Hi, we have a new job: a robot vacuum cleaner for an appliance group that sells it under its own name. They buy 200,000 a year and reopen the price every year, so cost matters a lot. It's a middle product, toward the cheap end. It's for flats with hard floors and thin rugs: dust, crumbs and hair, all dry, including along the skirting. No mapping. It has to notice a light bump and which side it came from, stay off the stairs, and stop driving when somebody lifts it.

It should go under furniture with 90 mm of room, be no more than 370 mm across (bristles not counted), turn on the spot between chair legs 430 mm apart, and weigh under 3 kg. We need at least 0.25 m/s, and it must get onto a 5 mm rug. It holds 0.1 kg of dust in at least 0.3 litre. They want 14.4 V, about 24 W on average and 1.5 hours on a charge, with a spare battery in the box. It must fit their existing dock: 19 V, 0.6 A, two contacts under the robot, 88 mm apart and 114.5 mm ahead of the body's centre. Their 5.5 x 2.1 mm adapter plug has to work too. IEC 60335-2-2 applies.

Owners must be able to empty it, clear out hair and swap the battery without tools. We're a plastics moulder with an assembly hall. Our moulds take four side cores at most, and assembly is people with hand-held screwdrivers, so parts should go in from one side where they can.

## Design

**1. What the brief loads**

- I allow 2.5 kg for the robot, or 24.5 N. If it is set down on one wheel, that wheel takes all of it.
- The rug edge sets the drive's peak. With an assumed 30% of the weight (7.4 N) on a front caster ball of 13.5 mm radius, a 5 mm edge needs 7.4 x tan 51° = 9.1 N of push.
- Energy is tight. Four 2.6 Ah cells give 14.4 x 2.6 = 37.4 Wh, and 37.4 / 24 = 1.56 h.

**2. A round body that turns between chair legs**

Two driven wheels let the robot turn where it stands. Their axis lies about 24 mm behind the body's centre, and the nose reaches 191 mm ahead of that axis, so the turning circle is 383 mm. A square nose would reach further into corners. At the same width its corners would lie 252 mm from the axis and sweep 504 mm, which fails between the chair legs. The round body stays, and two side brushes reach the skirting.

From the front, the underside carries the caster, the battery, the roller and the dust bin. The wheels stand beside the roller. The main board lies flat between the battery and the top.

**3. Wheels that follow the floor and report a lift**

Fixed axles would leave a wheel hanging whenever the body rides up on something. Each wheel therefore sits on an arm 61 mm long, which swings 27° and lets the wheel drop 28 mm. Pushed in, the arm rests in a saddle above the axle, so the weight passes into the wheel housing there. The pivot is left with the tilt, because the middle of the tyre stands about 13 mm outboard of the saddle.

- The spring pulls with an estimated 9 N at 44 mm from the pivot. That presses the wheel down with 9 x 44 / 59 = 6.7 N.
- A microswitch opens in the last 2.4° of drop and cuts the wheel drives.

**4. Drive torque in a narrow arm**

The rug edge needs 9.1 / 2 x 0.0325 = 0.15 N m at each wheel. The drive gives 0.1 N m continuously and 0.4 N m at its current limit.

- A 12 V motor and four spur stages (three of 34:12, one of 28:12) give 53:1. At 83 rpm the 65 mm wheel runs at 0.28 m/s. One worm stage would need fewer gears, but about half the motor's power would go into friction.
- The last stage has module 0.8. At 0.4 N m its teeth carry 0.4 / 0.0112 = 36 N, about 33 MPa in the nylon pinion. At module 0.6 the force rises to 48 N and the stress to about 59 MPa, too much for nylon.
- The arm is also the gear case. It is PA6-GF30, because it holds the gear centres. The 4 mm steel axle runs in two bronze bushes.

**5. Lifting dirt with 24 W**

Suction alone would need a much stronger fan, and 10 W more cuts the run to 37.4 / 34 = 1.1 h. I use a 14 W blower and let a bristle roller throw the dirt into the throat.

- The roller is 39 mm across and turns at about 1,170 rpm through 5.7:1. Its bristles press 0.8 mm into the floor. A soft lip behind it stops what it misses.
- The driven end runs in two ball bearings, the one toward the brush sealed against hair.
- The guard snaps off by hand, and the roller then lifts out.
- A screw in the side brush would keep the owner from the hair under it without a tool. Its hub therefore snaps onto the spindle, whose end is split into two nylon prongs about 1.8 mm thick, 4.5 mm wide and 7 mm long. Their barbs have to bend in by 0.4 mm. With an assumed modulus of 1,200 MPa and a second moment of 2.2 mm⁴, that takes 3 x 1,200 x 2.2 x 0.4 / 7³ = 9.2 N each. The barbs' backs slope at 35°, which at a friction of 0.3 turns this into a pull of 2 x 9.2 x 1.3 = 24 N, within reach of a hand.

**6. One air joint at the bin**

With the blower in the chassis, the bin would need a second seal, on its clean side. I put the blower in the bin, behind the filter. Only the throat then needs sealing to the chassis, and two spring contacts carry the power.

Two sprung detents rest on 30° ramps and pull the bin home with 2 x 3.9 x tan 30° = 4.5 N before friction. That has to squeeze the 2.4 mm throat gasket to about 1.5 mm and push in the spring contacts, so the foam must be soft; this is still to be tested. The price is that the owner carries an 80 g blower to the dustbin and must not rinse the whole bin.

**7. Feeling bumps and stairs**

The bumper covers the front half and floats on four posts. Two springs centre it in V-shaped slot ends. It gives 4 mm, and a frontal push trips after 1.3 mm. Each side has a flag with a slanted edge in a light barrier, so a push from the left breaks the left beam first. Three infrared sensors look down near the rim, one at the nose and one toward each side.

**8. Battery and supply**

A screwed hatch would need a tool. The pack is instead held by two sliding latches with 6.5 mm of travel. Its case is flame-retardant PC-ABS, and it has its own protection board.

With every drive at its limit, the current is 2 x 0.6 + 2 x 0.22 + 2 + 1 A plus the logic, about 4.8 A. A 6.3 A fuse and a main switch stand before all loads. The plug on each wheel motor moves about 11 mm as the arm swings, so its leads run in an open loop behind the main board.

**Making**

- Housings, covers, gears and latches are injection moulded, which suits 200,000 a year. Main walls are 2.5 mm, gear cases 1.8 mm, with 0.6 to 1° of draft.
- The tyre is moulded over its hub. Four side cores form the tread. The blocks' flanks lean 20°, which frees the middle of each core; toward its edges the soft blocks have to bend as it leaves.
- Two side cores form the barbs of a brush spindle.
- Axles, pivot pins, caster stem and roller pin are headed from stainless wire, springs are coiled, and the charging pads are stamped brass.
- The roller tube is sawn from extruded ABS, drilled and tufted.
- Gaskets, filter foam and inlet flap are die cut.
- The start key is pressed in silicone.
- Motors, blower, cells, bearings, bushes, gear pins, switches, sensors and screws are bought.

**Assembly and service**

1. Build the wheel modules, brush drives, roller drive, bin and packs as groups.
2. Fit the charging pads, caster, throat gasket, battery socket and cliff sensors to the chassis.
3. Screw in the wheel modules and drives, then the main board, and plug in the leads.
4. Add the bumper, light barriers and side walls, plug in their leads, and slide in the bin.
5. Plug in the top's looped cables and close it with six screws from below.
6. Lay in the roller, snap on the guard, and fit the latches, battery and side brushes.

The caster pulls out for cleaning. A side brush pulls off its spindle by hand. A worn wheel module is changed whole.

**Check against the brief**

- Height under 90 mm: met, about 79 mm.
- Width under 370 mm: met, 329 mm. Turning within 430 mm: met, 383 mm.
- Under 3 kg: met on the 2.5 kg estimate, to be weighed.
- 0.25 m/s: met by calculation, 0.28 m/s.
- 5 mm rug: the torque is there, but the tyres need a friction of about 9.1 / 17 = 0.53 while the caster climbs, and tan 32.2° = 0.63 when they climb the edge themselves. To be tested; if they slip, they need a softer TPE.
- Dust, 0.3 litre and 0.1 kg: volume met, about 0.34 litre. Pick-up and filling to be tested, also along the skirting, where the side brushes reach about 27 mm past the body.
- 14.4 V: met, four cells of 3.6 V. 24 W and 1.5 h: not shown. On paper 4% is in hand, so an aged pack will fall short, and the blower leaves only 10 W for everything else. That draw must be summed, and cells above 2.6 Ah chosen. To be tested. Spare battery: met, with a second pack of the same build.
- Dock and adapter: positions met, 88 mm apart and 114.5 mm ahead; plug size met by a 5.5 x 2.1 mm jack. The dock's polarity and contact height are to be asked of the buyer. At about 0.5 A a charge takes over five hours.
- Bump, stairs and lift: provided for, trip forces to be tested. From the nose sensor to the caster ball the robot has 40 mm to stop, which takes at least 0.28² / (2 x 0.04) = 1 m/s²; this needs a test too. Nothing looks down at the rear, so the robot may only back over floor that it has just crossed, which its control program must ensure.
- No tools: met for bin, roller, caster and battery, and by calculation for hair wound under a side brush, whose hub pulls off at about 24 N. Its hold on rug fringes is to be tested. The owner must turn the side brushes aside before the pack lifts out.
- Four side cores: met in number. How cleanly the tyre's blocks leave them is to be tested.
- Parts from one side: met in part. Wheel modules, drives, main board and bumper go into the chassis from its top side; side walls and bin come from the rim, and roller, guard, battery and brushes from below.
- IEC 60335-2-2: to be tested. The plain ABS round the main switch, jack and battery socket must pass the glow wire or become a flame-retardant grade.
- Cost: not costed; parts, moulds and hand time must be priced before release. The 76 screws are the weak spot in hand labour, so snaps should replace some, and grease is the only seal in the wheel gear cases, which need a dust seal at the axle.

design.py (build123d, millimetres) builds the pieces and their assembly, and ends with product, the parts list, where each made piece names the folder of its shop programs. Its other words: bodies: what moves as one, the first standing still; joins: how the copies of a body hold; joints: a tree, each at 0 in the pose drawn; stops: copies that meet at the end of a range; couples: gears, screws, belts and cables; followers: pushed along until they touch; springs: their two ends; cables: drawn only; order: each copy with the way it comes from, and how far; show: about six seconds of the product at work; bends: pressed aside as the other moves; limbs: a latch, tab or flap that bends as part of its piece; yearly: how many are made in a year; spec: the ratings, loads, sizes and flows of such a product; drives: what moves each axis; tools: tool points with their payload. Part 1 of 4:

FILE: design.py
"""Robot vacuum cleaner, lying on its back: z runs from its top face to its underside, -x is forward, +y is its left."""
import functools
import math

from build123d import *


# Mouldings
WALL, THIN = 2.5, 1.8
DRAFT, DEEP = 1, 0.6  # degrees: short faces, deep faces
CORNER, THIN_CORNER = 1.3, 0.9  # radii inside the corners where walls meet: half a wall
SHUT_OFF = 4  # degrees: edges along which the halves of a mould shut on each other
GATE_SINK = 0.6  # room for what a gate leaves standing
PLAY, TIGHT = 0.3, 0.99  # TIGHT: a plastic seat's size to its steel pin's
PILOT, SMALL_PILOT = 2.25, 1.7  # for thread-forming screws 2.9 and 2.2
PASS, SMALL_PASS = 3.2, 2.5
BOSS, SMALL_BOSS, LUG = 6, 4.8, 2.5

# Body
BODY_R, WAIST_Z, BARREL = 162.5, 27, (70, 72)  # the wall is two arcs that meet at its waist
FOOT_Z, CREASE_Z, LIP_R = 2.7, 58, 147.5
UNDER, PLATE, FLAT_R = 68, 3, 131
RIM_R, RIM_Z, SKIRT_Z = 147, 62, 53
INNER = UNDER - PLATE
SEAM, WALL_END = 51, 88.6  # degrees from the rear
SIDE_MID, SIDE_HALF = (SEAM + WALL_END) / 2, (WALL_END - SEAM) / 2 - 0.15
RIM_SCREW_R, RIM_SEAT_Z = 149.7, 54.5
WALL_PEG_R, WALL_PEG_ANGLE = 152.5, 14
WELLS, WELL_D, WELL_Z = [(-91.5, 61), (-27, 124), (78.5, 114.5)], 7.4, 20
TOP_R, TOP_T, PANEL_R, PANEL_T = 157.5, 2.4, 139, 3
ROOF_Z = PANEL_T + WALL
KEY_AT, KEY_D, KEY_BOARD_Z, KEY_SCREW_Y = (35, 0), 20, 11.5, 18
SWITCH_PAD, SWITCH_Y, JACK_PAD, JACK_Y = 156, 22, 156.5, -30  # sunk into the left wall
GRILLE_Y, GRILLE_Z, GRILLE_ROWS, SLOT_PITCH, SLOT_ANGLE, SLOT_RISE, SLOT_HIGH = 94, (13.5, 40.5), 6, 8.25, 6.4, 4.2, 2

# Bumper
BUMPER_GROW, BUMPER_X, BUMPER_TRAVEL, BUMPER_YAW = 2, -2, 4, 0.5
FLOAT = [(0, 0), (1.4, 1.7), (3, 2), (BUMPER_TRAVEL, 0)]  # how far the bumper gives, rearward and to either side; a V at each end centres it
YAW_SLIDE = 2.2  # pushed back so far, the bumper has its whole yaw between the two Vs
BAND_Z, BAND_END, BAND_DEEP = (15, 35), -28, 1.6
GUIDES, GUIDE_D, WASHER_D, TONGUE_Z = [(-111, 83), (-20, 141.5)], 5.6, 14, (40.3, 42.7)
SPRING_Y, SPRING_Z, SPRING_X, SPRING_D, SPRING_FIT = 34, 40, -151, 8, 20
FORK_SCREW, FORK_Z, FORK_LUG = (-119, 53), 50, 12
FLAG_Z, FLAG_ANGLE, FLAG_TRIP = 44.5, 25, 1.2  # each flag's edge is slanted, so that a push from its own side trips it too
EYE_ANGLES, EYE_R, EYE_Z, EYE_SCREW_Y, EYE_OPENING = (120, 180, 240), 136, 17, 15, 5.5  # EYE_OPENING: degrees to each side
EYE_LAND_X = -62.5
CLIFF_ANGLES, CLIFF_R, CLIFF_STEP_R, CLIFF_STEP_Z, CLIFF_LUG, CLIFF_LUG_Z = (108, 180, 252), 142.8, 140.7, 60.3, (-2.5, 13), 49

# Gears: (module, teeth, profile shift)
PINION, WHEEL, LAST_PINION, AXLE_GEAR, ROLLER_GEAR = (0.6, 12, 0.3), (0.6, 34, -0.3), (0.8, 12, 0.3), (0.8, 28, -0.3), (0.6, 24, 0.3)
BACKLASH, FACE, TIER, FIRST_TIER, GEAR_LENGTH, RECESS = 0.05, 3, 3.5, 2.3, 6.7, 1
AXLE_FACE, AXLE_GATE_R = 4.5, 7  # the axle gear's width, and the radius at which it is gated
GEAR_PIN, GEAR_BORE, GEAR_BOSS, GEAR_ROOM, PIN_D, LID_LIP = 2, 2.2, 4.6, 11.4, 3, 3
PIN_ROOM, PIN_SLOT = GEAR_PIN + 0.05, 0.4  # a pin's seat in a lid, and how much longer it is as a slot

# Drive wheels
AXLE, WHEEL_R, WHEEL_Y, WHEEL_W, HUB_R = (23.5, 74), 32.5, 112.5, 19, 29
BLOCKS, TREAD, BLOCK_DRAFT = 18, 1.4, 20  # the blocks' flanks lean, so that four slides leave them
AXLE_D, AXLE_END_D, AXLE_SEAT_D, AXLE_LENGTH, BUSH_D, BUSH_LENGTH, HUB_SEAT = 4, 3.5, 5, 32, 7, 4, 6
PIVOT, PIVOT_D, PIVOT_LENGTH, DROP = (-35, 58), 4, 28, 27  # DROP: degrees of suspension, at whose end the roller's bristles press 0.8 into the floor
ARM_Y, ARM_DEEP, ARM_STEP = 89.5, 17.8, 7
TRAIN_ANGLES = (235, 220, 200, 195)  # from the axle to the motor
ARM_EARS = [(17.5, 88.3), (17.5, 46.4), (-12.5, 32.7)]
HORN, ANCHOR, PULL_Y, PULL_D = (-18, 17), (56, 14.5), 100.5, 7
DROP_SWITCH, DROP_LONG, DROP_TAGS = (-14.8, 92.7, 7.5), 12.8, (4.2, 10)
DROP_STROKE = 2.5  # of the switch's 3.5; it opens after 0.8
SADDLE_X, SADDLE_Y = (22.6, 33), ARM_Y + ARM_DEEP + THIN / 2  # the arm's inner stop
SADDLE_RIB_Y = (SADDLE_Y - 3.4, SADDLE_Y + 2)  # its cross rib, clear of the spring and of the wheel's side play
HOOD = [(-46.5, 88.5), (62, 88.5), (62, 133.5), (-13, 133.5), (-13, 112.5), (-46.5, 112.5)]
HOOD_Z, HOOD_ROOF, HOOD_LUGS = 52.5, 9.5, [(-40, 119), (68.5, 121), (4, 82)]
HOOD_SLOT = (56, 66, 101.5, 105.5)
WHEEL_MOTOR, SIDE_MOTOR, ROLLER_MOTOR = (24.4, 31, 2, 17), (32, 19.5, 2, 17), (27.7, 38, 2.3, 16)  # can, length, shaft, hole pitch
MOTOR_THREAD = 4  # depth of the holes in the motors' faces
SERVICE_OUT, SERVICE_RISE, SERVICE_BEND = 25, 25, 10  # service loop of a wheel's leads: reach behind the main board, degrees of rise toward the underside, radius of its bends

# Caster
CASTER_AT, CASTER_WELL, CASTER_FLOOR = (-109.5, 0), 49, 42.2
BALL_R, BALL_W, BALL_Z, TRAIL, CASTER_TURN = 13.5, 22, 65.5, 6.5, 245
STEM_Z, STEM_GROOVE, CASTER_BUSH_Z, BUSH_LIP, BALL_AXLE = (28.5, 49.5), 3.3, 32.5, 1.5, 28

# Side brushes
BRUSH_AT, DISH_R, DISH_Z, HUB_Z = (-73, 108), 33, 58.5, 60
BRUSH_TURN, BRUSH_RISE, BRUSH_ARM, BRUSH_ARM_Z, TUFT_LENGTH, TUFT_D, TUFT_ROOT, TUFT_SWEEP = 82, 11, 27, 9.4, 57, 3.6, 9, 10  # new tufts rise so far that they press on the floor
SIDE_TURN, SIDE_Z, SIDE_DEEP, SIDE_LUGS, SIDE_EAR = 277, 40.7, 12.8, [(26, 17), (26, -17)], (38.8, -14.6)
SIDE_ANGLES = (25, -25, 0)  # from the spindle to the motor
SPINDLE_D, SPINDLE_HEX, SPINDLE_TOP = 8, 6, 65
SNAP_D, SNAP_WEB, SNAP_OUT, SNAP_SLOT = 5, 1.5, 0.5, 2.4  # the spindle's split end: its two barbs reach out behind a web in the hub

# Roller and guard
ROLLER, ROLLER_R, TUBE_D, TUBE_BORE, TUBE_HALF = (40.5, 59.5), 19.5, 18, 8, 64
ROWS, TUFTS, CHEVRON, ROLLER_TURN, CAP_R = 4, 31, 74, -42, 11.5
CHAMBER_R, CHAMBER_Y, CHAMBER_REAR = 21.2, (-70, 73), 68.5
THROAT_Y, THROAT_Z, SEAT_X = 48, (38.3, 54), 70.9
DRIVE_Y, DRIVE_DEEP, DRIVE_TURN, DRIVE_LUGS, DRIVE_LUG_Z = -73.2, 9.3, 225, [(31, -64), (46, -64)], 29
TUFT_HOLE, PEG_AF, BLOCK, BLOCK_Y, IDLER_HUB = (2.2, 3.5), 5.5, 13, (68, 77), 5
ROLLER_PIN, PIN_END_D, PIN_SEAT, PIN_HEAD = 16.4, 2.6, 7.3, (4.8, 1)
BIG_BEARING, BIG_Z, SMALL_BEARING, SMALL_Z = (10, 15, 4), 1, (4, 7, 2.5), 9  # 6700 and MR74: bore, outside, width
JOURNAL_END = SMALL_Z + SMALL_BEARING[2] - PLAY  # the roller gear ends inside its small bearing
GUARD_X, GUARD_Y, GUARD_Z, MOUTH_X, MOUTH_Y = (17, 72), (-81, 90), 66, (22, 58.5), 69
GUARD_SCREW_X, GUARD_SCREW_PITCH, STRIP_X, STRIP_Z = 63.5, 44, 59.8, 67.3
LATCH_Y, LATCH_W, LATCH_X, CATCH_Z, TOE_Y = 45.5, 20, 64.3, 64, (-76, 80)

# Dust bin
BAY = [(71.5, -94), (81, -103.5), (170, -103.5), (170, 103.5), (81, 103.5), (71.5, 94)]
BIN_GAP, DECK_Z, DECK_T, LID_Z, LID_T, BAY_WALL_Z, RAIL_Y = 1.2, 34, 2.5, 7.3, 2, 22, 106.5
BIN_TRAVEL, RUNNER_X, RUNNER_Y, RAIL_Z, RAIL_END, STOP_Y, LEAD_IN = 48, (76, 136), 30, 34.1, 115, 76, 4
RAIL_BACK = [(RAIL_END - 0.1, 42), (100, 57)]
TUB_FLOOR, FRAME_T, FOAM_T, FOAM_FIT, GASKET_T, GASKET_FIT, THROAT_GASKET_T = 2.1, 2.5, 4, 2.8, 1.5, 1, 2.4  # FIT: as squeezed
MOUTH_Z, FLAP_T, FLAP_LAP, FLAP_OPEN = 38.6, 0.5, 2.5, 60
FILTER, FILTER_Z, GRID_X, GRID_Y = [(81, -84), (104, -84), (128, -40), (128, -4), (81, -4)], 18, (93, 114), (-25, -49, -72)
FILTER_CATCHES, FILTER_CATCH_Z = [(GRID_X[1], FILTER[3][1], 90), (GRID_X[0], FILTER[0][1], -90)], 45  # on the edge, and the way each faces
FAN_AT, FAN_R, FAN_Z, FAN_LUG_R, FAN_LUG_ANGLES, FAN_LUG_Z, DUCT_Y = (106, 34), 27.5, 13.5, 33, (60, 120, 232), 22.5, (7, 25)
LID_SCREWS, LID_SEAT_Z, WALL_SCREW, DECK_SCREW = [(86.5, 92), (86.5, -92), (135.5, -10)], 11.9, (112, 100), (118, 94.5)
HOOK_X, HOOK_Z, CONTACT_AT, FRAME_GATE_Y = (87, 99), 21, (70, 26), -40
HOOK_ROOM = 0.15  # under the barbs of the tub's hooks, so that they snap in
DETENT_AT, DETENT_R, DETENT_SPRING_D, DETENT_COLLAR, DETENT_DROP = (96, 91.5), 3.5, 4.5, (4.4, 15.6), 0.6
DETENT_TIP, DETENT_SEAT, RAMP, RIDGE_Z = (0.8, 5.95), 9, 30, 7  # each detent rests on its ramp, and so draws the bin home

# Battery
PACK_X, PACK_LONG, PACK_WIDE, PACK_HIGH, FLANGE_T = -50, 106, 53, 42, 2
CASE_LONG, CASE_WIDE, NOTCH_X, NOTCH_W, NOTCH_OFF, SHOULDER, LEAD_Z = 87, 44, 38, 22, 2.5, 11, 36
BAY_FLOOR, SHOULDER_Z, CLIP_MID = UNDER - PACK_HIGH - PLAY, UNDER - FLANGE_T - SHOULDER - PLAY, PACK_X - NOTCH_OFF
SOCKET_AT, SOCKET_Z, PLUG_PITCH = (CLIP_MID, 48.6), (BAY_FLOOR, BAY_FLOOR + 14), 4.2
CELL_D, CELL_LONG, CELL_X, CELL_PITCH, STRAP_T = 18.4, 65, -36.5, 18.7, 0.2  # 18650 cells
CASE_SLOPE_X, PROTECTION_Z = 31.5, 7
CLIP_TRAVEL, RECESS_Y, RECESS_Z = 6.5, 65.2, UNDER - 2 * FLANGE_T
CLIP_X, CLIP_LEG, CLIP_HOOK, CLIP_TOOTH = (44.2, 50.2), (7.1, 8.6), -11, (48, 49.8)
TRACK_Y, TRACK_Z = 46.5, UNDER - FLANGE_T + CLIP_HOOK  # where the rails begin that a latch hooks under
SPARE_AT, SPARE_TURN, SPARE_TILT = (5.7, 62.8, 71.27), -31.4, (-3.3, -4)
PAD_AT, PAD, PAD_T, PAD_Z, PAD_LEG = (-114.5, 44), (19, 21), 0.4, 66, 5

# Boards
BOARD_T, BOARD_X, BOARD_Z, BOARD_SIZE, BOARD_HOLES = 1.6, -48, 17, (74, 124), (-20, 16, 37)
KEY_BOARD, EYE_BOARD, SOCKET_HIGH = (44, 44), (24, 38), 4.8
SOCKET_PEG = (3, 4.6)  # hole for the peg of a Micro-Fit socket, and its distance from the edge
SOCKETS = {  # the sockets on the main board's edges: the way the mouth faces, and its place along that edge
    "left barrier": (180, 44), "front cliff": (180, 16), "pads": (180, 0), "front eye": (180, -16), "right barrier": (180, -44),
    "left eye": (90, -77), "left cliff": (90, -65.9), "left brush": (90, -57.8), "battery": (90, -48.8), "switch": (90, -36.5), "jack": (90, -25.3), "left drop": (90, -18.3),
    "right eye": (270, -77), "right cliff": (270, -65.9), "right brush": (270, -57.8), "key": (270, -42), "right drop": (270, -18.3),
    "fan": (0, 37), "left wheel": (0, 18), "right wheel": (0, -18), "roller": (0, -36)}
SIDES = {"left": 1, "right": -1}


def slope(degrees):
    return math.tan(math.radians(degrees))


def polar(r, degrees, about=(0, 0)):
    return about[0] + r * math.cos(math.radians(degrees)), about[1] + r * math.sin(math.radians(degrees))


def both(points):
    return [(x, s * y) for s in (1, -1) for x, y in points]


def sided(points, s):
    """An anticlockwise outline of the left side, as it lies on side s."""
    return [(x, s * y) for x, y in points][::s]


def centres(a, b):
    return a[0] * (a[1] + b[1]) / 2


def under_z(x, y):
    """Height of the underside, with its ramp to the rim."""
    return UNDER - max(math.hypot(x, y) - FLAT_R, 0) * (UNDER - RIM_Z) / (RIM_R - FLAT_R)


def wall_r(z, inset=0):
    r = BARREL[z > WAIST_Z]
    return BODY_R - r + math.sqrt((r - inset) ** 2 - (z - WAIST_Z) ** 2)


def wall_arcs(z0, z1, inset=0, grow=0):
    """Corners of a section that follow the outer wall from z0 over the waist to z1."""
    at = lambda z: (wall_r(z, inset) + grow, z)
    return [at(z0), (*at((z0 + WAIST_Z) / 2), "arc"), at(WAIST_Z), (*at((z1 + WAIST_Z) / 2), "arc"), at(z1)]


# Places that follow from the sizes
STAGE, LAST_STAGE, ROLLER_STAGE = centres(PINION, WHEEL), centres(LAST_PINION, AXLE_GEAR), centres(WHEEL, ROLLER_GEAR)
TRAIN = [AXLE]
for reach, angle in zip((LAST_STAGE, STAGE, STAGE, STAGE), TRAIN_ANGLES):
    TRAIN.append(polar(reach, angle, TRAIN[-1]))
SIDE_TRAIN = [(0, 0)]
for angle in SIDE_ANGLES:
    SIDE_TRAIN.append(polar(STAGE, angle, SIDE_TRAIN[-1]))
DRIVE_TRAIN = [ROLLER] + [polar(ROLLER_STAGE + k * STAGE, DRIVE_TURN, ROLLER) for k in range(3)]
DRIVE_EARS = [polar(s * 13.4, DRIVE_TURN + 90, polar(ROLLER_STAGE + k * STAGE, DRIVE_TURN, ROLLER)) for s, k in ((1, 0.5), (-1, 0.5), (1, 1.5))]
RIM_SCREW = polar(RIM_SCREW_R, SIDE_MID)
GUARD_SCREWS = [(GUARD_SCREW_X, (k - 1.5) * GUARD_SCREW_PITCH) for k in range(4)]
BOARD_SCREWS = both([(BOARD_X + x, BOARD_HOLES[2]) for x in BOARD_HOLES[:2]])
FAN_LUGS = [polar(FAN_LUG_R, a, FAN_AT) for a in FAN_LUG_ANGLES]
SIDE_SCREWS = both([polar(v, SIDE_TURN + 90, polar(u, SIDE_TURN, BRUSH_AT)) for u, v in SIDE_LUGS])
CLIFF_SCREWS = [polar(CLIFF_LUG[1], a + 90, polar(CLIFF_R + CLIFF_LUG[0], a)) for a in CLIFF_ANGLES]
EYE_SCREWS = [polar(s * EYE_SCREW_Y, a + 90, polar(EYE_R, a)) for a in EYE_ANGLES for s in (1, -1)]
FORK_SCREWS = both([FORK_SCREW])
KEY_SCREWS = both([(KEY_AT[0], KEY_SCREW_Y)])
WALL_LUGS = [(at, z) for place, z in ((WALL_SCREW, LID_SEAT_Z), (DECK_SCREW, DECK_Z)) for at in both([place])]
DECK_UNDER, DROP_LEAD = DECK_Z - DECK_T, DROP_SWITCH[0] + 8.9
TUFT_PITCH = (2 * TUBE_HALF - 2) / TUFTS


def at_beam(s):
    """At the beam of the light barrier on side s, with x the way that its flag enters."""
    return Pos(FORK_SCREW[0], s * FORK_SCREW[1]) * Rot(0, 0, -s * FLAG_ANGLE) * Pos(-FORK_LUG, 0)


def tier(k):
    return FIRST_TIER + k * TIER


def retracted(point):
    """Where a point of the arm lies when the wheel is pushed in."""
    x, z = point[0] - PIVOT[0], point[1] - PIVOT[1]
    return polar(math.hypot(x, z), math.degrees(math.atan2(z, x)) - DROP, PIVOT)


# Drafted features. Each has its size at z0 and narrows toward z1; a negative draft widens it.
def peg(at, d, z0, z1, draft=0):
    plane, high = Plane((*at, z0), x_dir=(1, 0, 0), z_dir=(0, 0, z1 - z0)), abs(z1 - z0)
    return Solid.make_cone(d / 2, d / 2 - high * slope(draft), high, plane) if draft else Solid.make_cylinder(d / 2, high, plane)


def pilot(at, d, mouth, end):
    """A cored hole for a thread-forming screw, of diameter d at 3 below its mouth."""
    return peg(at, d + 8 * slope(DEEP), mouth - math.copysign(1, end - mouth), end, DEEP)


def bore(at, d, mouth, end, lead=0.4):
    """A hole with a lead-in at its mouth."""
    return turned([(0, mouth), (d / 2 + lead, mouth), (d / 2, mouth + math.copysign(lead, end - mouth)), (d / 2, end), (0, end)], at=at)


def outline(points, z, grow=0, r=0):
    """A polygon, given anticlockwise, grown outward and with its corners rounded."""
    corners, p = [], [Vector(*q, z) for q in points]
    for a, b, c in zip(p[-1:] + p, p, p[1:] + p):
        u, v = (b - a).normalized(), (c - b).normalized()
        turn = math.atan2(u.cross(v).Z, u.dot(v))
        tip = b + Vector(u.Y + v.Y, -u.X - v.X) * (grow / (1 + u.dot(v)))
        radius = max(r + grow * math.copysign(1, turn), 0.2) if r else 0
        run = radius * math.tan(abs(turn) / 2)
        corners.append((tip - u * run, tip + (v - u).normalized() * radius * (1 / math.cos(turn / 2) - 1), tip + v * run))
    edges = []
    for this, following in zip(corners, corners[1:] + corners):
        edges += ([Edge.make_three_point_arc(*this)] if r else []) + [Edge.make_line(this[2], following[0])]
    return Wire(edges)


def slab(points, z0, z1, draft=0, r=0, grow=0):
    if not draft:
        return Solid.extrude(Face(outline(points, z0, grow, r)), (0, 0, z1 - z0))
    return Solid.make_loft([outline(points, z0, grow, r), outline(points, z1, grow - abs(z1 - z0) * slope(draft), r)], ruled=True)


def brick(x0, x1, y0, y1, z0, z1, draft=0, r=0, grow=0):
    (x0, x1), (y0, y1) = sorted((x0, x1)), sorted((y0, y1))
    return slab([(x0, y0), (x1, y0), (x1, y1), (x0, y1)], z0, z1, draft, r, grow)


def web(a, b, t, z0, z1, draft=0):
    """A rib of thickness t from a to b."""
    way = math.degrees(math.atan2(b[1] - a[1], b[0] - a[0]))
    return slab([polar(t / 2, way - 90, a), polar(t / 2, way - 90, b), polar(t / 2, way + 90, b), polar(t / 2, way + 90, a)], z0, z1, draft)


def section(points, y=0):
    """A face in an XZ plane. A corner marked "arc" is a point on an arc between its neighbours."""
    edges, p, k = [], [Vector(q[0], y, q[1]) for q in points + points[:1]], 0
    while k < len(points):
        step = 2 if "arc" in points[(k + 1) % len(points)] else 1
        edges.append(Edge.make_three_point_arc(*p[k:k + 3]) if step == 2 else Edge.make_line(*p[k:k + 2]))
        k += step
    return Face(Wire(edges))


def bar(points, y0, y1):
    return Solid.extrude(section(points, y0), (0, y1 - y0, 0))


def turned(points, start=0, end=360, at=(0, 0)):
    return Pos(*at) * Rot(0, 0, start) * Solid.revolve(section(points), end - start, Axis.Z)


def across(at, d, y0, y1):
    """A cylinder along y through (x, z)."""
    return Solid.make_cylinder(d / 2, abs(y1 - y0), Plane((at[0], min(y0, y1), at[1]), x_dir=(0, 0, -1), z_dir=(0, 1, 0)))


def ngon(n, af, turn=0):
    return [polar(af / 2 / math.cos(math.pi / n), turn + (k + 0.5) * 360 / n) for k in range(n)]


def teeth(gear, z):
    """The face of an involute gear of 20 degrees, with a tooth on +x."""
    m, n, shift = gear
    pitch, pressure = m * n / 2, math.radians(20)
    base, tip, root = pitch * math.cos(pressure), pitch + m * (1 + shift), pitch - m * (1.25 - shift)
    involute = lambda a: math.tan(a) - a
    half = lambda r: math.degrees((m * (math.pi / 2 + 2 * shift * math.tan(pressure)) - BACKLASH) / (2 * pitch) + involute(pressure) - involute(math.acos(min(base / r, 1))))
    low, edges = max(base, root), []
    for k in range(n):
        at = lambda r, s, k=k: (*polar(r, 360 * k / n + s * half(r)), z)
        flank = [low, (low + tip) / 2, tip]
        edges += [Edge.make_three_point_arc(*(at(r, s) for r in flank)) for s in (-1, 1)]
        edges += [Edge.make_line(at(tip, -1), at(tip, 1)), Edge.make_line(at(root, 1), at(root, -1, k + 1))]
        edges += [Edge.make_line(at(root, s), at(low, s)) for s in (-1, 1) if low > root]
    return Face(Wire(edges))


def radiused(a, b, c, r):
    """The corner b of a section, between a and c, as an arc of radius r."""
    u, v = ((Vector(*p[:2]) - Vector(*b)).normalized() for p in (a, c))
    half, at = math.radians(u.get_angle(v) / 2), lambda way, far: tuple(Vector(*b) + way * far)[:2]
    return [at(u, r / math.tan(half)), (*at((u + v).normalized(), r / math.sin(half) - r), "arc"), at(v, r / math.tan(half))]


def level_edges(body, z):
    return body.edges().filter_by(lambda edge: all(abs((edge @ t).Z - z) < 0.01 for t in (0, 0.4, 1)))


def eased(body, z, r):
    """A body with its edges at the height z rounded."""
    return body.fillet(r, level_edges(body, z))


def cove(wall, z, r):
    """The radius round the root of a wall that hangs from a face at the height z."""
    box = wall.bounding_box()
    block = brick(box.min.X, box.max.X, box.min.Y, box.max.Y, z, z - r - 0.5, grow=2 * r)
    air = block.cut(wall).solid()
    return block.cut(air.fillet(r, air.faces().sort_by(Axis.Z)[-1].inner_wires()[0].edges())).solid()


def barrel(inset=0, grow=0):
    """All that lies inside the outer wall, less inset."""
    arcs, lip = wall_arcs(FOOT_Z, CREASE_Z, inset, grow), LIP_R + grow - inset
    return turned([(0, -60), (arcs[0][0], -60), *arcs, (lip, RIM_Z), (lip, 120), (0, 120)])


def wall_section(grow=0):
    """The outer wall with its bevel, whose crease is rounded on the inner side"""
    lip, crease, below = (LIP_R + grow, RIM_Z - 2.4), *((wall_r(z, WALL) + grow, z) for z in (CREASE_Z - 1.5, CREASE_Z - 2.5))
    start, middle, end = radiused(lip, crease, below, WALL)
    return [*wall_arcs(FOOT_Z, CREASE_Z, 0, grow), (LIP_R + grow, RIM_Z), lip, start, middle, *wall_arcs(end[1], FOOT_Z, WALL, grow)]


def foot_section(grow=0):
    """The wall's foot, which runs inward under the top shell."""
    wall, root, above = ((wall_r(z, WALL) + grow, z) for z in (FOOT_Z, FOOT_Z + 2.3, FOOT_Z + 3.8))
    toe = (wall[0] - 6.5, FOOT_Z + 2)
    return [wall, (root[0] + 1, root[1]), (above[0] + 1, above[1]), *radiused((above[0] + 0.1, above[1]), root, toe, CORNER), toe, (toe[0], FOOT_Z + 0.3)]


def band(z0, z1, outer, inner, flare=0.4, grow=0):
    """Section of a strip that follows the outer wall between two insets."""
    return wall_arcs(z0 - flare, z1 + flare, outer, grow) + wall_arcs(z1, z0, inner, grow)


# ---------------------------------------------------------------- chassis and covers
def underside(inset, r, bottom=-30):
    """All that lies under the skin of the underside, less inset, out to radius r."""
    edge = under_z(r, 0) - inset
    return turned([(0, bottom), (r - (edge - bottom) * slope(DEEP), bottom), (r, edge), (FLAT_R, UNDER - inset), (0, UNDER - inset)])


def pack_flange(z0, z1, notch, draft=0, grow=0):
    """A battery pack in plan, with a notch at each end; x runs along it."""
    plate = brick(-PACK_LONG / 2, PACK_LONG / 2, -PACK_WIDE / 2, PACK_WIDE / 2, z0, z1, draft, 5, grow)
    return plate.cut(*(brick(s * notch, s * 65, NOTCH_OFF - NOTCH_W / 2, NOTCH_OFF + NOTCH_W / 2, z0, z1, -draft, grow=-grow - 0.7 * bool(draft)) for s in (1, -1)))


def dish(side, g):
    profile = [(17 + g / 3, DISH_Z - g), (DISH_R - 1.5 + g, UNDER - 2 - g * 0.8)] if g else [(17, DISH_Z), (DISH_R - 5, UNDER - 3.7), (DISH_R - 4, UNDER - 2.2), (DISH_R - 1.2, UNDER - 2)]
    return turned([(0, DISH_Z - g), *profile, (DISH_R + 0.6 + g, UNDER + 1), (0, UNDER + 1)], at=(BRUSH_AT[0], side * BRUSH_AT[1]))


def guard_seat(g):
    return brick(GUARD_X[0], GUARD_X[1] + 3, *GUARD_Y, UNDER + 1, GUARD_Z - g, DRAFT, 1, PLAY + g)


def rim_notch(side, g):
    return peg((RIM_SCREW[0], side * RIM_SCREW[1]), 9.8 + 2 * g, UNDER, RIM_SEAT_Z - g * 0.75, DRAFT)


def caster_well(g):
    return peg(CASTER_AT, CASTER_WELL + 2 * g, UNDER + 1, CASTER_FLOOR - g, DRAFT)


def screw_wells(g):
    return [peg(at, WELL_D + 2 * g, UNDER + 1, WELL_Z - g, DEEP) for at in both(WELLS)]


def battery_bay(g):
    """Its three steps: for the pack's plate, its shoulder and its case."""
    top = UNDER + 1
    return [brick(PACK_X - PACK_WIDE / 2, PACK_X + PACK_WIDE / 2, -PACK_LONG / 2, PACK_LONG / 2, top, UNDER - 2 * FLANGE_T - g, DRAFT, 5, 0.45 + g),
            Pos(PACK_X, 0) * Rot(0, 0, 90) * pack_flange(top, SHOULDER_Z - g, CASE_LONG / 2 - 0.4, DRAFT, g - 0.2),
            brick(PACK_X - CASE_WIDE / 2, PACK_X + CASE_WIDE / 2, -CASE_LONG / 2, CASE_LONG / 2, top, BAY_FLOOR - g, DRAFT, 7, 0.5 + g)]


@functools.cache
def chamber(g):
    """The roller's chamber."""
    top, (x, z), r = UNDER + 1, ROLLER, CHAMBER_R + g
    trough = bar([(x - r - 0.15, top), (x - r, z), (*polar(r, 225, ROLLER), "arc"), (x, z - r), (GUARD_X[1] + 3, z - r), (GUARD_X[1] + 3, top)], -90, 90)
    return (trough & brick(0, CHAMBER_REAR, *CHAMBER_Y, top, 20, DEEP, 2, g)).solid()


def block_pocket(g):
    """The seat of the roller's bearing block."""
    x, z = ROLLER
    return brick(x - BLOCK / 2, x + BLOCK / 2, CHAMBER_Y[1] - 3, BLOCK_Y[1] + 6, UNDER + 1, z - BLOCK / 2 - g, DEEP, 0, 0.3 + g)


def chassis_coves():
    """The radii at the roots of the hollows' walls, on the inner side."""
    flange, _, well = battery_bay(WALL)
    under_shoulder = cove(well, SHOULDER_Z - WALL, CORNER) & brick(-200, 0, -CASE_LONG / 2, CASE_LONG / 2, 0, UNDER)
    at_drive = brick(ROLLER[0] - 12, ROLLER[0] + 12, -100, 0, 0, UNDER)
    under_guard = (cove(chamber(WALL), GUARD_Z - WALL, CORNER) & brick(0, CHAMBER_REAR - 2, -100, 100, 0, UNDER)) - at_drive
    roof = ROLLER[1] - CHAMBER_R - WALL
    under_chamber = cove(bay_front(), roof, CORNER) & brick(0, SEAT_X, *CHAMBER_Y, 0, UNDER)
    return [under_shoulder, under_guard, under_chamber, cove(block_pocket(WALL), GUARD_Z - WALL, CORNER), *(cove(wall, INNER, CORNER) for wall in (caster_well(WALL), flange, bay_wall(), *screw_wells(WALL)))]


def pockets(g):
    """The hollows of the underside, grown by g: 0 gives the hollows, WALL their walls."""
    top, (flange, shoulder, well) = UNDER + 1, battery_bay(g)
    steps = [(91, 117), (174 - g / 2.5, 186 + g / 2.5), (243, 269)]
    return [
        *(dish(s, g) for s in (1, -1)), *(rim_notch(s, g) for s in (1, -1)), guard_seat(g),
        eased(caster_well(g), CASTER_FLOOR - g, CORNER + g),
        flange, shoulder if g else eased(shoulder, SHOULDER_Z, CORNER - PLAY), eased(well, BAY_FLOOR - g, CORNER + g),
        *(brick(CLIP_MID - 11.3, CLIP_MID + 11.3, s * 46.2, s * RECESS_Y, top, RECESS_Z - g, 2, 9.4, g) for s in (1, -1)),
        chamber(g) if g else chamber(0).fillet(CORNER, chamber(0).edges().filter_by(lambda edge: edge.center().Z < UNDER)),
        block_pocket(g),
        *(brick(px - 16, px + 12, py - 13, py + 13, top, PAD_Z - g, 10, 2, g) for px, py in both([PAD_AT])),
        *screw_wells(g),
        *(turned([(CLIFF_STEP_R - g, CLIFF_STEP_Z - g), (RIM_R + 2, CLIFF_STEP_Z - g), (RIM_R + 2, top), (CLIFF_STEP_R - 0.6 - g, top)], a - g / 2.5, b + g / 2.5) for a, b in steps),
    ]


def bulge(g):
    """The half-round hood over the roller's gear case."""
    return (across(ROLLER, 24.2 - 2 * g, GUARD_Y[0] - PLAY + 2 * g, -93 + g) & brick(0, 80, -100, -60, INNER + 0.5 - 3 * g, 80)).solid()


def throat_cores(reach):
    """The suction throat and the two windows that the guard's latches catch in."""
    windows = [(-THROAT_Y, THROAT_Y, THROAT_Z[0] + 0.3, THROAT_Z[1]), *((s * LATCH_Y - LATCH_W / 2 - 1, s * LATCH_Y + LATCH_W / 2 + 1, CATCH_Z - 3.5, CATCH_Z) for s in (1, -1))]
    return [Plane.YZ * brick(*w, CHAMBER_REAR - 1, reach, -DRAFT, 1) for w in windows]


def drive_slot():
    return brick(ROLLER[0] - 4.6, ROLLER[0] + 4.6, DRIVE_Y - 0.1, CHAMBER_Y[0] + 2, ROLLER[1] - 4.6, UNDER, -SHUT_OFF)


def toe_slots():
    return [brick(GUARD_X[0] - PLAY, GUARD_X[0] + 4.5, y - 4, y + 4, UNDER + 1, GUARD_Z - 4) for y in TOE_Y]


def lead_niche(g):
    """A niche in the end of the battery's bay, which takes its plug and socket; grown by g."""
    return brick(CLIP_MID - 5.3, CLIP_MID + 5.3, CASE_LONG / 2 - 2, SOCKET_AT[1] + 4.7, BAY_FLOOR - g * WALL / THIN, RECESS_Z - 1 if g else UNDER + 1, -DEEP, grow=g)


def lead_hole():
    """A keyhole in the bay's floor: its wide end passes the plug for the main board."""
    return [brick(CLIP_MID - w, CLIP_MID + w, 29, y, BAY_FLOOR + 1, BAY_FLOOR - WALL, r=1) for w, y in ((6, CASE_LONG / 2 - 1.5), (3.2, SOCKET_AT[1] + 1.5))]


def clip_slots():
    """The ways of the battery's latches, which are slid in from the empty bay, and the notches that they click into."""
    (inner, outer), (a, b), low = CLIP_LEG, CLIP_TOOTH, TRACK_Z - 3.2
    ways = [brick(CASE_LONG / 2 - 1, TRACK_Y, -10.8, 10.8, low, UNDER + 1, -DEEP), brick(TRACK_Y - 1, PACK_LONG / 2 + 0.7, -outer - 0.1, outer + 0.1, low, UNDER + 1, -DEEP)]
    for k in (1, -1):
        ways += [brick(TRACK_Y, CLIP_X[1] + CLIP_TRAVEL, k * (inner - 1), k * (outer + 0.1), low, UNDER + 1, -DEEP)]
        ways += [slab(sided([(a - PLAY, outer - 1), (b + 1.2, outer - 1), (b + 0.5, outer), (a + 0.6, outer + 0.7), (a - PLAY, outer + 0.7)], k), TRACK_Z, UNDER + 1, -DEEP)]
    return [Pos(CLIP_MID, 0) * Rot(0, 0, s * 90) * way for s in (1, -1) for way in ways]


def behind_ways(s):
    """All that lies behind the ways of a latch: the walls there end on a leaning plane, on which the mould's halves shut"""
    return brick(CLIP_MID - 12, CLIP_MID + 12, s * (CLIP_X[1] + CLIP_TRAVEL + 0.1), s * 70, RECESS_Z - WALL, 30, -SHUT_OFF)


def caster_seat():
    return bore(CASTER_AT, BUSH_D - 0.06, CASTER_FLOOR, CASTER_BUSH_Z)


def bay_wall():
    """The wall round the bin. Its free edge is the rail that the bin's ears run on."""
    return slab(BAY, UNDER, RAIL_Z, DEEP, grow=2.6)


def bay_front():
    return brick(BAY[0][0] - 2.3, 80, -85, 85, DECK_Z + 2, BAY_WALL_Z, DEEP)


def bay_hollow():
    return slab(BAY, UNDER + 1, 0, -DEEP, WALL)


def rail_ends(profile):
    return [bay_wall() & bar(profile, s * (BAY[3][1] - 1), s * (RAIL_Y + 1)) for s in (1, -1)]


def dimple(at):
    """A shallow dish in the underside, with a pip in its middle."""
    return turned([(0, UNDER - 0.1), (0.6, UNDER - 0.1), (0.75, UNDER - 0.5), (1.3, UNDER - 0.5), (1.6, UNDER), (1.6, UNDER + 1), (0, UNDER + 1)], at=at)


def spring_cradle(top):
    """The seat of a bumper spring, at x = 0. A ramp squeezes the spring as the bumper goes on."""
    r = SPRING_D / 2 + 0.4
    mouth = SPRING_Z - r
    ramp = bar([(0.5, top), (0.2, mouth), (5, mouth - 8), (6.2, mouth - 8), (7, top)], -2, 2) & brick(-1, 8, -0.6, 0.6, mouth - 8, top, -DEEP)
    return [brick(0.1, 1.7, -r - 1.3, r + 1.3, mouth, top, -DEEP), brick(-4, 1, -0.6, 0.6, SPRING_Z + r, top, -DEEP), ramp,
            *(brick(-4, 1, k * r, k * (r + 1.3), mouth + 1, top, -DEEP) for k in (1, -1))]


def make_chassis():
    top, stop = UNDER - 1, TRAIN[3]
    bosses = [*((at, HOOD_Z) for at in both(HOOD_LUGS)), *((at, SIDE_Z + SIDE_DEEP + THIN) for at in SIDE_SCREWS)]
    small = [*((at, FORK_Z) for at in FORK_SCREWS), *((at, CLIFF_LUG_Z) for at in CLIFF_SCREWS)]
    slide_z = TONGUE_Z[1] + 0.4  # the bumper's tongues slide on the posts' shoulders and ribs
    with BuildPart() as chassis:
        # walls of the hollows, bosses and ribs, all on the inner side
        add(pockets(WALL))
        add([bay_wall(), bay_front()])
        add(chassis_coves())
        add(peg(CASTER_AT, BUSH_D + 4, CASTER_BUSH_Z - BUSH_LIP, CASTER_FLOOR - 1, -DRAFT))
        add([peg(at, BOSS, z, top, -DEEP) for at, z in bosses] + [peg(at, SMALL_BOSS, z, top, -DEEP) for at, z in small])
        add([peg(at, SMALL_BOSS, BOARD_Z, UNDER - PACK_HIGH - 1, -DRAFT) for at in BOARD_SCREWS])
        add([peg(at, BOSS, DRIVE_LUG_Z - PLAY, 42, -DRAFT) - in_drive((0, 0), 0) * drive_lug() for at in DRIVE_LUGS])  # their ends follow the lug's draft, so that the roller's drive stands square
        add([solid for at in both(GUIDES) for solid in (peg(at, GUIDE_D + 2, slide_z, top, -DEEP), peg(at, GUIDE_D, TONGUE_Z[0] - 0.4, TONGUE_Z[1] + 1))])
        add([bar([(x - 9.5, top), (x - 9.5, slide_z), (x + 7, slide_z), (x + 15, top)], y - 1, y + 1) & web((x - 9, y), (x + 16, y), 1.4, TONGUE_Z[1], top, -DEEP) for x, y in both(GUIDES)])
        for s in (1, -1):
            add([Pos(SPRING_X + SPRING_FIT, s * SPRING_Y) * rib for rib in spring_cradle(top)])
            add(at_beam(s) * (brick(5, 6.4, -4.7, 4.7, FORK_Z - 2, top, -DRAFT) - brick(4, 8, -3.15, 3.15, FORK_Z, FORK_Z - 3, -DRAFT)))  # locates the light barrier
            add(brick(stop[0] - 1, stop[0] + 1, s * 103, s * 109.5, stop[1] + GEAR_ROOM + THIN + ARM_DEEP * slope(DEEP), top, -DRAFT))
            add([web((x, s * y0), (x, s * y1), 1.3, INNER - 5, top, -DRAFT) for x, y0, y1 in ((-14, 0.7, 72), (9, 0.7, 68))])
        add([web((-22, y), (18, y), 1.3, INNER - 5, top, -DRAFT) for y in (-40, 0, 40)])
        add(underside(1.2, RIM_R - 1), mode=Mode.INTERSECT)
        add(rail_ends([(95, RAIL_Z), (RAIL_END - 7, RAIL_Z), (RAIL_END, RAIL_Z + LEAD_IN), *RAIL_BACK, (95, RAIL_BACK[1][1])]))  # with a ramp that leads the bin in
        # the plate with its ramp and skirt
        ramp, hem = (FLAT_R - 0.5, INNER), (RIM_R - WALL + 0.15, SKIRT_Z)
        plate = section([(0, INNER), ramp, *radiused(ramp, (RIM_R - WALL, RIM_Z - 1.8), hem, CORNER), hem, (RIM_R - 0.15, SKIRT_Z), (RIM_R, RIM_Z), (FLAT_R, UNDER), (0, UNDER)])
        revolve(plate, axis=Axis.Z)
        add([solid for at in both([RIM_SCREW]) for solid in (peg(at, 9, RIM_SEAT_Z, HOOD_Z + 0.1), peg(at, SMALL_BOSS, RIM_SEAT_Z - 10, RIM_SEAT_Z - 1, -DRAFT))])
        add(pockets(0), mode=Mode.SUBTRACT)
        add(bulge(0))
        add(bulge(1.6), mode=Mode.SUBTRACT)
        add([bay_hollow(), brick(SEAT_X, 80, -60, 60, 0, UNDER + 1), *throat_cores(SEAT_X + 1)], mode=Mode.SUBTRACT)
        # openings
        add(brick(ROLLER[0] - 11.5, ROLLER[0] + 11.5, GUARD_Y[0] - PLAY, DRIVE_Y + 0.4, UNDER + 1, GUARD_Z - 4), mode=Mode.SUBTRACT)
        add(drive_slot(), mode=Mode.SUBTRACT)
        add([*toe_slots(), *(brick(GUARD_X[0] - 4, GUARD_X[0], y - 4, y + 4, INNER, GUARD_Z - 4) for y in TOE_Y)], mode=Mode.SUBTRACT)
        for s in (1, -1):
            well = [(-11.5, 110), (0.5, 110), (0.5, 88.6), (14, 88.6), (14, 95.3), (42, 95.3), (42, 109.5), (61, 109.5), (61, 131), (55, 133.3), (-11.5, 133.3)]
            add(slab(sided(well, s), UNDER + 1, 58.5), mode=Mode.SUBTRACT)
            add([brick(*HOOD_SLOT[:2], s * HOOD_SLOT[2], s * HOOD_SLOT[3], UNDER + 1, INNER - 1), peg((-11, s * 98), 4, UNDER + 1, INNER - 1), dimple((74, s * 102.5))], mode=Mode.SUBTRACT)
            add([brick(CLIP_MID + k * (CLIP_LEG[1] + 0.1), CLIP_MID + k * 10.9, s * (PACK_LONG / 2 + 1), s * 58, TRACK_Z, RECESS_Z - 1, -DRAFT) - behind_ways(s) for k in (1, -1)])
            add(brick(CLIP_MID - 11.5, CLIP_MID + 11.5, s * (TRACK_Y - 0.1), s * 62, TRACK_Z, TRACK_Z - 4, -DRAFT), mode=Mode.SUBTRACT)
            add([brick(PAD_AT[0] + k * (PAD[0] / 2 - 1.3), PAD_AT[0] + k * (PAD[0] / 2 + 0.1), s * PAD_AT[1] - 2.7, s * PAD_AT[1] + 2.7, UNDER, PAD_Z - 3) for k in (1, -1)], mode=Mode.SUBTRACT)
        add(lead_niche(THIN) - brick(PACK_X - 20, PACK_X + 20, 0, CASE_LONG / 2 + 1.5, 0, UNDER))
        add(brick(CLIP_MID - CLIP_LEG[0], CLIP_MID + CLIP_LEG[0], PACK_LONG / 2 + 1, 58, TRACK_Z - 4, RECESS_Z - 1, -DEEP) - behind_ways(1))
        add([lead_niche(0), *lead_hole(), *clip_slots(), Plane.YZ * brick(CONTACT_AT[0] - 5.9, CONTACT_AT[0] + 5.9, 0, CONTACT_AT[1] + 3.3, SEAT_X - 4, SEAT_X + 2)], mode=Mode.SUBTRACT)
        add([Rot(0, 0, a) * brick(CLIFF_R - 1.6, CLIFF_R + 1.6, -7.2, 7.2, UNDER, CLIFF_STEP_Z - 3) for a in CLIFF_ANGLES], mode=Mode.SUBTRACT)
        # holes
        add([peg(at, SPINDLE_D + 4.2, DISH_Z + 1, DISH_Z - 3) for at in both([BRUSH_AT])] + [caster_seat(), peg(CASTER_AT, AXLE_D + 1.4, CASTER_BUSH_Z + 1, STEM_Z[0])], mode=Mode.SUBTRACT)
        add([peg(at, PASS, WELL_Z + 1, WELL_Z - 3) for at in both(WELLS)] + [pilot(at, SMALL_PILOT, RIM_SEAT_Z, RIM_SEAT_Z - 8.5) for at in both([RIM_SCREW])], mode=Mode.SUBTRACT)
        add([pilot(at, PILOT, z, min(under_z(*at), z + 11.6) - 2) for at, z in bosses] + [pilot(at, SMALL_PILOT, z, z + 9) for at, z in small], mode=Mode.SUBTRACT)
        add([pilot(at, SMALL_PILOT, BOARD_Z, BOARD_Z + 6.5) for at in BOARD_SCREWS] + [pilot(at, PILOT, DRIVE_LUG_Z, DRIVE_LUG_Z + 7.7) for at in DRIVE_LUGS], mode=Mode.SUBTRACT)
        add([pilot(at, PILOT + 0.1, TONGUE_Z[0] - 0.4, end) for place, end in zip(GUIDES, (RIM_Z, CLIFF_STEP_Z - 2)) for at in both([place])], mode=Mode.SUBTRACT)
    return chassis.part


def gate_reliefs():
    """Room in the top shell's rim for the gates' vestiges on the side walls and on the rear wall, which slides over it"""
    return [Rot(0, 0, a) * brick(TOP_R - 4, TOP_R + 1, -4, 4, TOP_T - GATE_SINK, TOP_T + 1, -10) for a in (0, SIDE_MID, -SIDE_MID)]

def make_top_shell():
    foot, end = ROOF_Z - 0.2, RUNNER_X[1] + 1
    ramp_x = lambda z: DETENT_AT[0] + DETENT_TIP[0] + (z - DETENT_TIP[1]) / slope(RAMP)
    ridge = [(ramp_x(foot), foot), (ramp_x(RIDGE_Z), RIDGE_Z), (ramp_x(RIDGE_Z) + 0.6, RIDGE_Z), (ramp_x(RIDGE_Z) + 5.2, foot)]
    with BuildPart() as shell:
        with BuildSketch(Plane.XZ):
            Polygon((0, PANEL_T), (PANEL_R + 0.2, PANEL_T), (PANEL_R + 0.3, 0), (TOP_R - 1, 0), (TOP_R, 0.8), (TOP_R, TOP_T), (PANEL_R + 4.5, TOP_T), (PANEL_R + 2, ROOF_Z), (0, ROOF_Z), align=None)
        revolve(axis=Axis.Z)
        base = PANEL_T + 0.2
        add([peg(at, BOSS, WELL_Z - WALL, base, -DRAFT) for at in both(WELLS)])
        add([peg(at, SMALL_BOSS, EYE_Z, base, -DRAFT) for at in EYE_SCREWS] + [peg(at, SMALL_BOSS, KEY_BOARD_Z, base, -DRAFT) for at in KEY_SCREWS])
        add([peg(polar(WALL_PEG_R, s * SIDE_MID + k * WALL_PEG_ANGLE), 2.4, 1, FOOT_Z + 3, 3) for s in (1, -1) for k in (1, -1)])
        # the bin's bay: front wall, guides, rails and the ridges of its detents
        add(brick(SEAT_X - 1.5, SEAT_X, -85, 85, BAY_WALL_Z - 0.2, base, -DEEP))
        for s in (1, -1):
            add([brick(82, 99, s * 100.4, s * 102, 14, base, -DRAFT), bar(ridge, s * DETENT_AT[1] - 3, s * DETENT_AT[1] + 3)])
            add(brick(SEAT_X - 1, end, s * RUNNER_Y, s * (RUNNER_Y + 1.5), LID_Z - 0.2, base, -DRAFT) & bar([(0, 0), (end, 0), (end, foot), (end - LEAD_IN, LID_Z), (0, LID_Z)], 0, s * 50))
        # ribs; the first keep the drop switches in and back the wheel arms' stops
        backing = [((DROP_SWITCH[0] + 3, DROP_SWITCH[1] - 5), (DROP_SWITCH[0] + 3, DROP_SWITCH[1] + 5)), ((SADDLE_X[0] - 6, SADDLE_Y), (SADDLE_X[1] + 3, SADDLE_Y))]
        add([web((a[0], s * a[1]), (b[0], s * b[1]), 1.8, DROP_SWITCH[2] - 0.2, base, -DRAFT) for a, b in backing for s in (1, -1)])
        add([web((x, -y), (x, y), 1.3, ROOF_Z + 1.8, base, -DRAFT) for x, y in ((-112, 70), (-62, 118), (0, 130), (62, 118))])
        add([web((-112, y), (62, y), 1.3, ROOF_Z + 1.8, base, -DRAFT) for y in (-68, 68)])
        add([pilot(at, PILOT, WELL_Z - WALL, ROOF_Z) for at in both(WELLS)] + [pilot(at, SMALL_PILOT, z, ROOF_Z + 0.4) for places, z in ((EYE_SCREWS, EYE_Z), (KEY_SCREWS, KEY_BOARD_Z)) for at in places], mode=Mode.SUBTRACT)
        add([*gate_reliefs(), peg((0, 0), 7, PANEL_T, PANEL_T + GATE_SINK, 20)], mode=Mode.SUBTRACT)  # the dimple takes the panel's gate
        with Locations((*KEY_AT, ROOF_Z)):
            Hole(KEY_D / 2, 5)
    return shell.part


def make_top_panel():
    with BuildPart() as panel:
        with BuildSketch():
            Circle(PANEL_R)
            with Locations(KEY_AT):
                Circle(KEY_D / 2, mode=Mode.SUBTRACT)
        extrude(amount=PANEL_T)
    return panel.part


def make_start_key():
    r, board = KEY_D / 2 - 0.3, KEY_BOARD_Z
    with BuildPart() as key:
        with BuildSketch(Plane.XZ):
            Polygon((0, 0.6), (r - 0.6, 0.3), (r, 0.9), (r, ROOF_Z), (r + 4, ROOF_Z), (r + 3.8, board), (r + 2.2, board), (r + 2, ROOF_Z + 0.7), (r - 1.6, ROOF_Z + 0.7), (r - 1.8, 2.8), (2.2, 2.8), (2, board - 5.15), (0, board - 5.15), align=None)
        revolve(axis=Axis.Z)
    return key.part


def panel_pads(g):
    """Flat seats for the main switch and the charging jack, grown by g."""
    return [Plane.YZ * brick(SWITCH_Y - 11, SWITCH_Y + 11, WAIST_Z - 8, WAIST_Z + 8, SWITCH_PAD - g, 170, -DRAFT, 1, g), Plane.YZ * peg((JACK_Y, WAIST_Z), 12 + 2 * g, JACK_PAD - g, 170, -DRAFT)]


def rim_screw_hole(top=UNDER):
    at = (RIM_SCREW_R, 0)
    return [peg(at, 5.6, RIM_SEAT_Z + THIN, RIM_Z + 1, -DRAFT), peg(at, 5.8, RIM_Z + 1, top), peg(at, SMALL_PASS, RIM_SEAT_Z - 1, RIM_Z)]


def make_side_wall(panel=False):
    with BuildPart() as wall:
        add([peg((RIM_SCREW_R, 0), 9, RIM_SEAT_Z, RIM_Z), brick(RIM_SCREW_R, 160, -4.5, 4.5, RIM_SEAT_Z, RIM_Z)])
        if panel:
            add(panel_pads(2))
        add(turned([(140, 5), *wall_arcs(5, CREASE_Z, 1), (LIP_R, RIM_Z - 0.3), (140, RIM_Z - 0.3)]), mode=Mode.INTERSECT)
        add([turned(profile, -SIDE_HALF, SIDE_HALF) for profile in (wall_section(), foot_section())])
        add(rim_screw_hole(), mode=Mode.SUBTRACT)
        add([peg(polar(WALL_PEG_R, k * WALL_PEG_ANGLE), 2.6, 0, FOOT_Z + 3) for k in (1, -1)], mode=Mode.SUBTRACT)
        if panel:  # cut-outs of a 21 x 15 rocker switch and an M8 jack
            add([*panel_pads(0), Plane.YZ * brick(SWITCH_Y - 9.6, SWITCH_Y + 9.6, WAIST_Z - 6.5, WAIST_Z + 6.5, 150, 170), Plane.YZ * peg((JACK_Y, WAIST_Z), 8.2, 150, 170)], mode=Mode.SUBTRACT)
    return wall.part


def make_switch_wall():
    return make_side_wall(panel=True)


def guide_slots(z0, z1):
    """The bumper's holes, in its own frame: it floats in them round the chassis' posts, and their edges stop it."""
    path = [(-x, y) for x, y in FLOAT] + [(-x, -y) for x, y in FLOAT[-2:0:-1]]
    return [Pos(x - BUMPER_X, y) * slab(path, z0, z1, r=0.02, grow=GUIDE_D / 2) for x, y in both(GUIDES)]


def window_seat(g):
    return (turned(band(BAND_Z[0] - g, BAND_Z[1] + g, -1, BAND_DEEP + g, 0.8, BUMPER_GROW), 90, 270) & brick(-200, BAND_END + 2 * g, -200, 200, 0, 60)).solid()


def eye_openings():
    """Openings behind the window, one before each eye board."""
    edges = [sorted(polar(BODY_R, a + k * EYE_OPENING)[1] for k in (1, -1)) for a in EYE_ANGLES]
    return [Plane.YZ * brick(y0, y1, BAND_Z[0] + 2.5, BAND_Z[1] - 4, -170, -50, -DEEP, 2) for y0, y1 in edges]


def eye_lands():
    """The side openings cross the wall aslant; their outer edges are cut back to a land"""
    y = polar(BODY_R, EYE_ANGLES[0] - EYE_OPENING)[1] + 0.9
    return [Plane.YZ * brick(s * y, s * (y + 5), BAND_Z[0] + 1.8, BAND_Z[1] - 3.3, EYE_LAND_X, EYE_LAND_X - 8, -SHUT_OFF) for s in (1, -1)]


def lip_ends(top=UNDER):
    """The lip runs out straight at both ends, where its curve would lie along the pull"""
    lip = LIP_R + BUMPER_GROW - 0.1
    return [Rot(0, 0, s * (90 + SHUT_OFF)) * brick(lip - 3, lip, 0, -s * 12, CREASE_Z, top) for s in (1, -1)]


def bumper_tongue(y0, y1, tip, root):
    """A tongue with a radius on both sides of its root"""
    (z0, z1), airs = TONGUE_Z, []
    within = turned([(0, WAIST_Z), *wall_arcs(FOOT_Z, CREASE_Z, WALL - 0.05, BUMPER_GROW)[2:], (0, CREASE_Z)])
    for z, k in ((z0, -1), (z1, 1)):
        air = (within & bar([*((x, z + k * (tip - x) * slope(DEEP)) for x in (-170, 170)), (170, z + 6 * k), (-170, z + 6 * k)], -170, 170)).solid()
        airs.append(air.fillet(CORNER + 0.2, air.faces().sort_by(Axis.Z)[min(k, 0)].edges()))
    return (Plane.YZ * brick(y0, y1, z0 - 1.8, z1 + 1.8, tip, root, -DEEP)).cut(*airs)


def make_bumper():
    seat, (z0, z1) = SPRING_X - BUMPER_X, TONGUE_Z
    with BuildPart() as bumper:
        add(window_seat(2))
        for s in (1, -1):  # tongues, spring pegs and the flags of the light barriers
            (x0, y0), (x1, y1), (edge_x, edge_y, _) = *GUIDES, (at_beam(1) * Pos(-FLAG_TRIP, 0)).position
            add([bumper_tongue(s * (y0 - 8), s * (y0 + 8), x0 + 9, -160), bumper_tongue(s * (y1 - 3.5), s * 170, x1 + 9, -95)])
            crosses = [(w, h, x) for r, x in ((SPRING_D / 2 + 0.6, seat), (SPRING_D / 2 - BUMPER_WIRE - 0.3, seat + 5)) for w, h in ((r, 0.7), (0.7, r))]
            add([Plane.YZ * brick(s * SPRING_Y - w, s * SPRING_Y + w, SPRING_Z - h, SPRING_Z + h, x, -165, -DEEP) for w, h, x in crosses])
            flag = Plane.YZ * brick(s * edge_y - 4.5, s * edge_y + 4.5, FLAG_Z - 0.6, FLAG_Z + 0.6, edge_x + 5, -165, -DEEP)
            add(flag - Pos(-BUMPER_X, 0) * at_beam(s) * brick(-FLAG_TRIP, 15, -15, 15, 0, UNDER))
        add(barrel(1, BUMPER_GROW), mode=Mode.INTERSECT)
        add([turned(wall_section(BUMPER_GROW), 90, 270), turned(foot_section(BUMPER_GROW), 107, 253)])
        # the raised lip before the front cliff sensor, and the reliefs of the lower rim
        lip = LIP_R + BUMPER_GROW
        add(turned([(lip, RIM_Z - 1.5), (lip + 5.5, RIM_Z - 4), (lip + 5, RIM_Z - 1.5), (lip + 2.2, RIM_Z + 2), (lip, RIM_Z + 2)], 170, 190) & (Plane.YZ * brick(-14, 14, 50, RIM_Z + 2.2, -145, -165, DRAFT, 3)))
        add([peg((0, 0), 2 * (lip + 3), RIM_Z - 6, UNDER) & (Plane.YZ * brick(s * 50, s * 102, 50, 70, -160, -90, -DRAFT)) for s in (1, -1)], mode=Mode.SUBTRACT)
        add(window_seat(0), mode=Mode.SUBTRACT)
        add(eye_openings() + eye_lands() + lip_ends(), mode=Mode.SUBTRACT)
        add(guide_slots(z0 - 2, z1 + 2), mode=Mode.SUBTRACT)
    return bumper.part


def make_bumper_window():
    with BuildPart() as window:
        add(turned(band(BAND_Z[0] + 0.2, BAND_Z[1] - 0.2, -0.4, BAND_DEEP, 0.05, BUMPER_GROW), 90, 270))
        split(bisect_by=Plane.YZ.offset(BAND_END - 0.3), keep=Keep.BOTTOM)
    return window.part


# ---------------------------------------------------------------- gears
def make_motor_pinion(shaft=WHEEL_MOTOR[2]):
    with BuildPart() as pinion:
        extrude(teeth(PINION, 0), amount=FACE + 0.4, dir=(0, 0, 1))
        with BuildSketch():
            Circle(shaft / 2 - 0.03)
            with Locations((shaft - 0.3, 0)):
                Rectangle(shaft, shaft, mode=Mode.SUBTRACT)  # the shaft's flat
        extrude(amount=FACE + 0.4, mode=Mode.SUBTRACT)
    return pinion.part


def make_roller_pinion():
    return make_motor_pinion(ROLLER_MOTOR[2])


def make_cluster_gear(pinion=PINION, length=GEAR_LENGTH):
    with BuildPart() as gear:
        extrude(teeth(WHEEL, 0), amount=FACE, dir=(0, 0, 1))
        if pinion:
            extrude(teeth(pinion, FACE), amount=length - FACE, dir=(0, 0, 1))
        else:
            add(peg((0, 0), 5.2, FACE, length))
        add(peg((0, 0), 15.2, 0, RECESS, 10) if pinion else turned([(2.6, 0), (2.8, RECESS), (7.4, RECESS), (7.6, 0)]), mode=Mode.SUBTRACT)
        Hole(GEAR_BORE / 2)
    return gear.part


def make_last_cluster_gear():
    return make_cluster_gear(LAST_PINION, GEAR_LENGTH + 1.6)


def make_idler_gear():
    return make_cluster_gear(None, IDLER_HUB)


def make_axle_gear():
    with BuildPart() as gear:
        extrude(teeth(AXLE_GEAR, 0), amount=AXLE_FACE, dir=(0, 0, 1))
        add(turned([(4.6, 0), (4.8, 2), (8, 2), (8.2, 0)]), mode=Mode.SUBTRACT)
        add(peg((0, 0), AXLE_SEAT_D + 4, -0.95, FACE + 1.8))
        Hole(AXLE_SEAT_D / 2 - 0.04)
    return gear.part


def make_spindle_gear():  # all gears run in grease
    top = SPINDLE_TOP - (SIDE_Z + FIRST_TIER + 2 * TIER)
    shoulder, barb, r = top - (SPINDLE_TOP - HUB_Z), top + SNAP_WEB, SNAP_D / 2
    prong = [(0, top - 1), (r - SNAP_OUT, top - 1), (r - SNAP_OUT, barb), (r, barb + 0.7), (r, barb + 0.9), (r - 0.8, barb + 2.1), (0, barb + 2.1)]
    with BuildPart() as gear:
        extrude(teeth(WHEEL, 0), amount=FACE, dir=(0, 0, 1))
        add([peg((0, 0), SPINDLE_D + 3, FACE - 1, FACE + 0.3), peg((0, 0), SPINDLE_D, FACE, shoulder, DEEP), slab(ngon(6, SPINDLE_HEX), shoulder, top, DEEP)])
        add([turned(prong, at=(s * SNAP_OUT, 0)) for s in (1, -1)])
        add(brick(-SNAP_SLOT / 2, SNAP_SLOT / 2, -5, 5, barb + 3, shoulder + 0.3, DEEP), mode=Mode.SUBTRACT)  # lets the prongs bend inward
        add([peg((0, 0), 2, shoulder + 1, top - 9, DEEP), peg((0, 0), GEAR_BORE, 0, 4.2)], mode=Mode.SUBTRACT)
    return gear.part
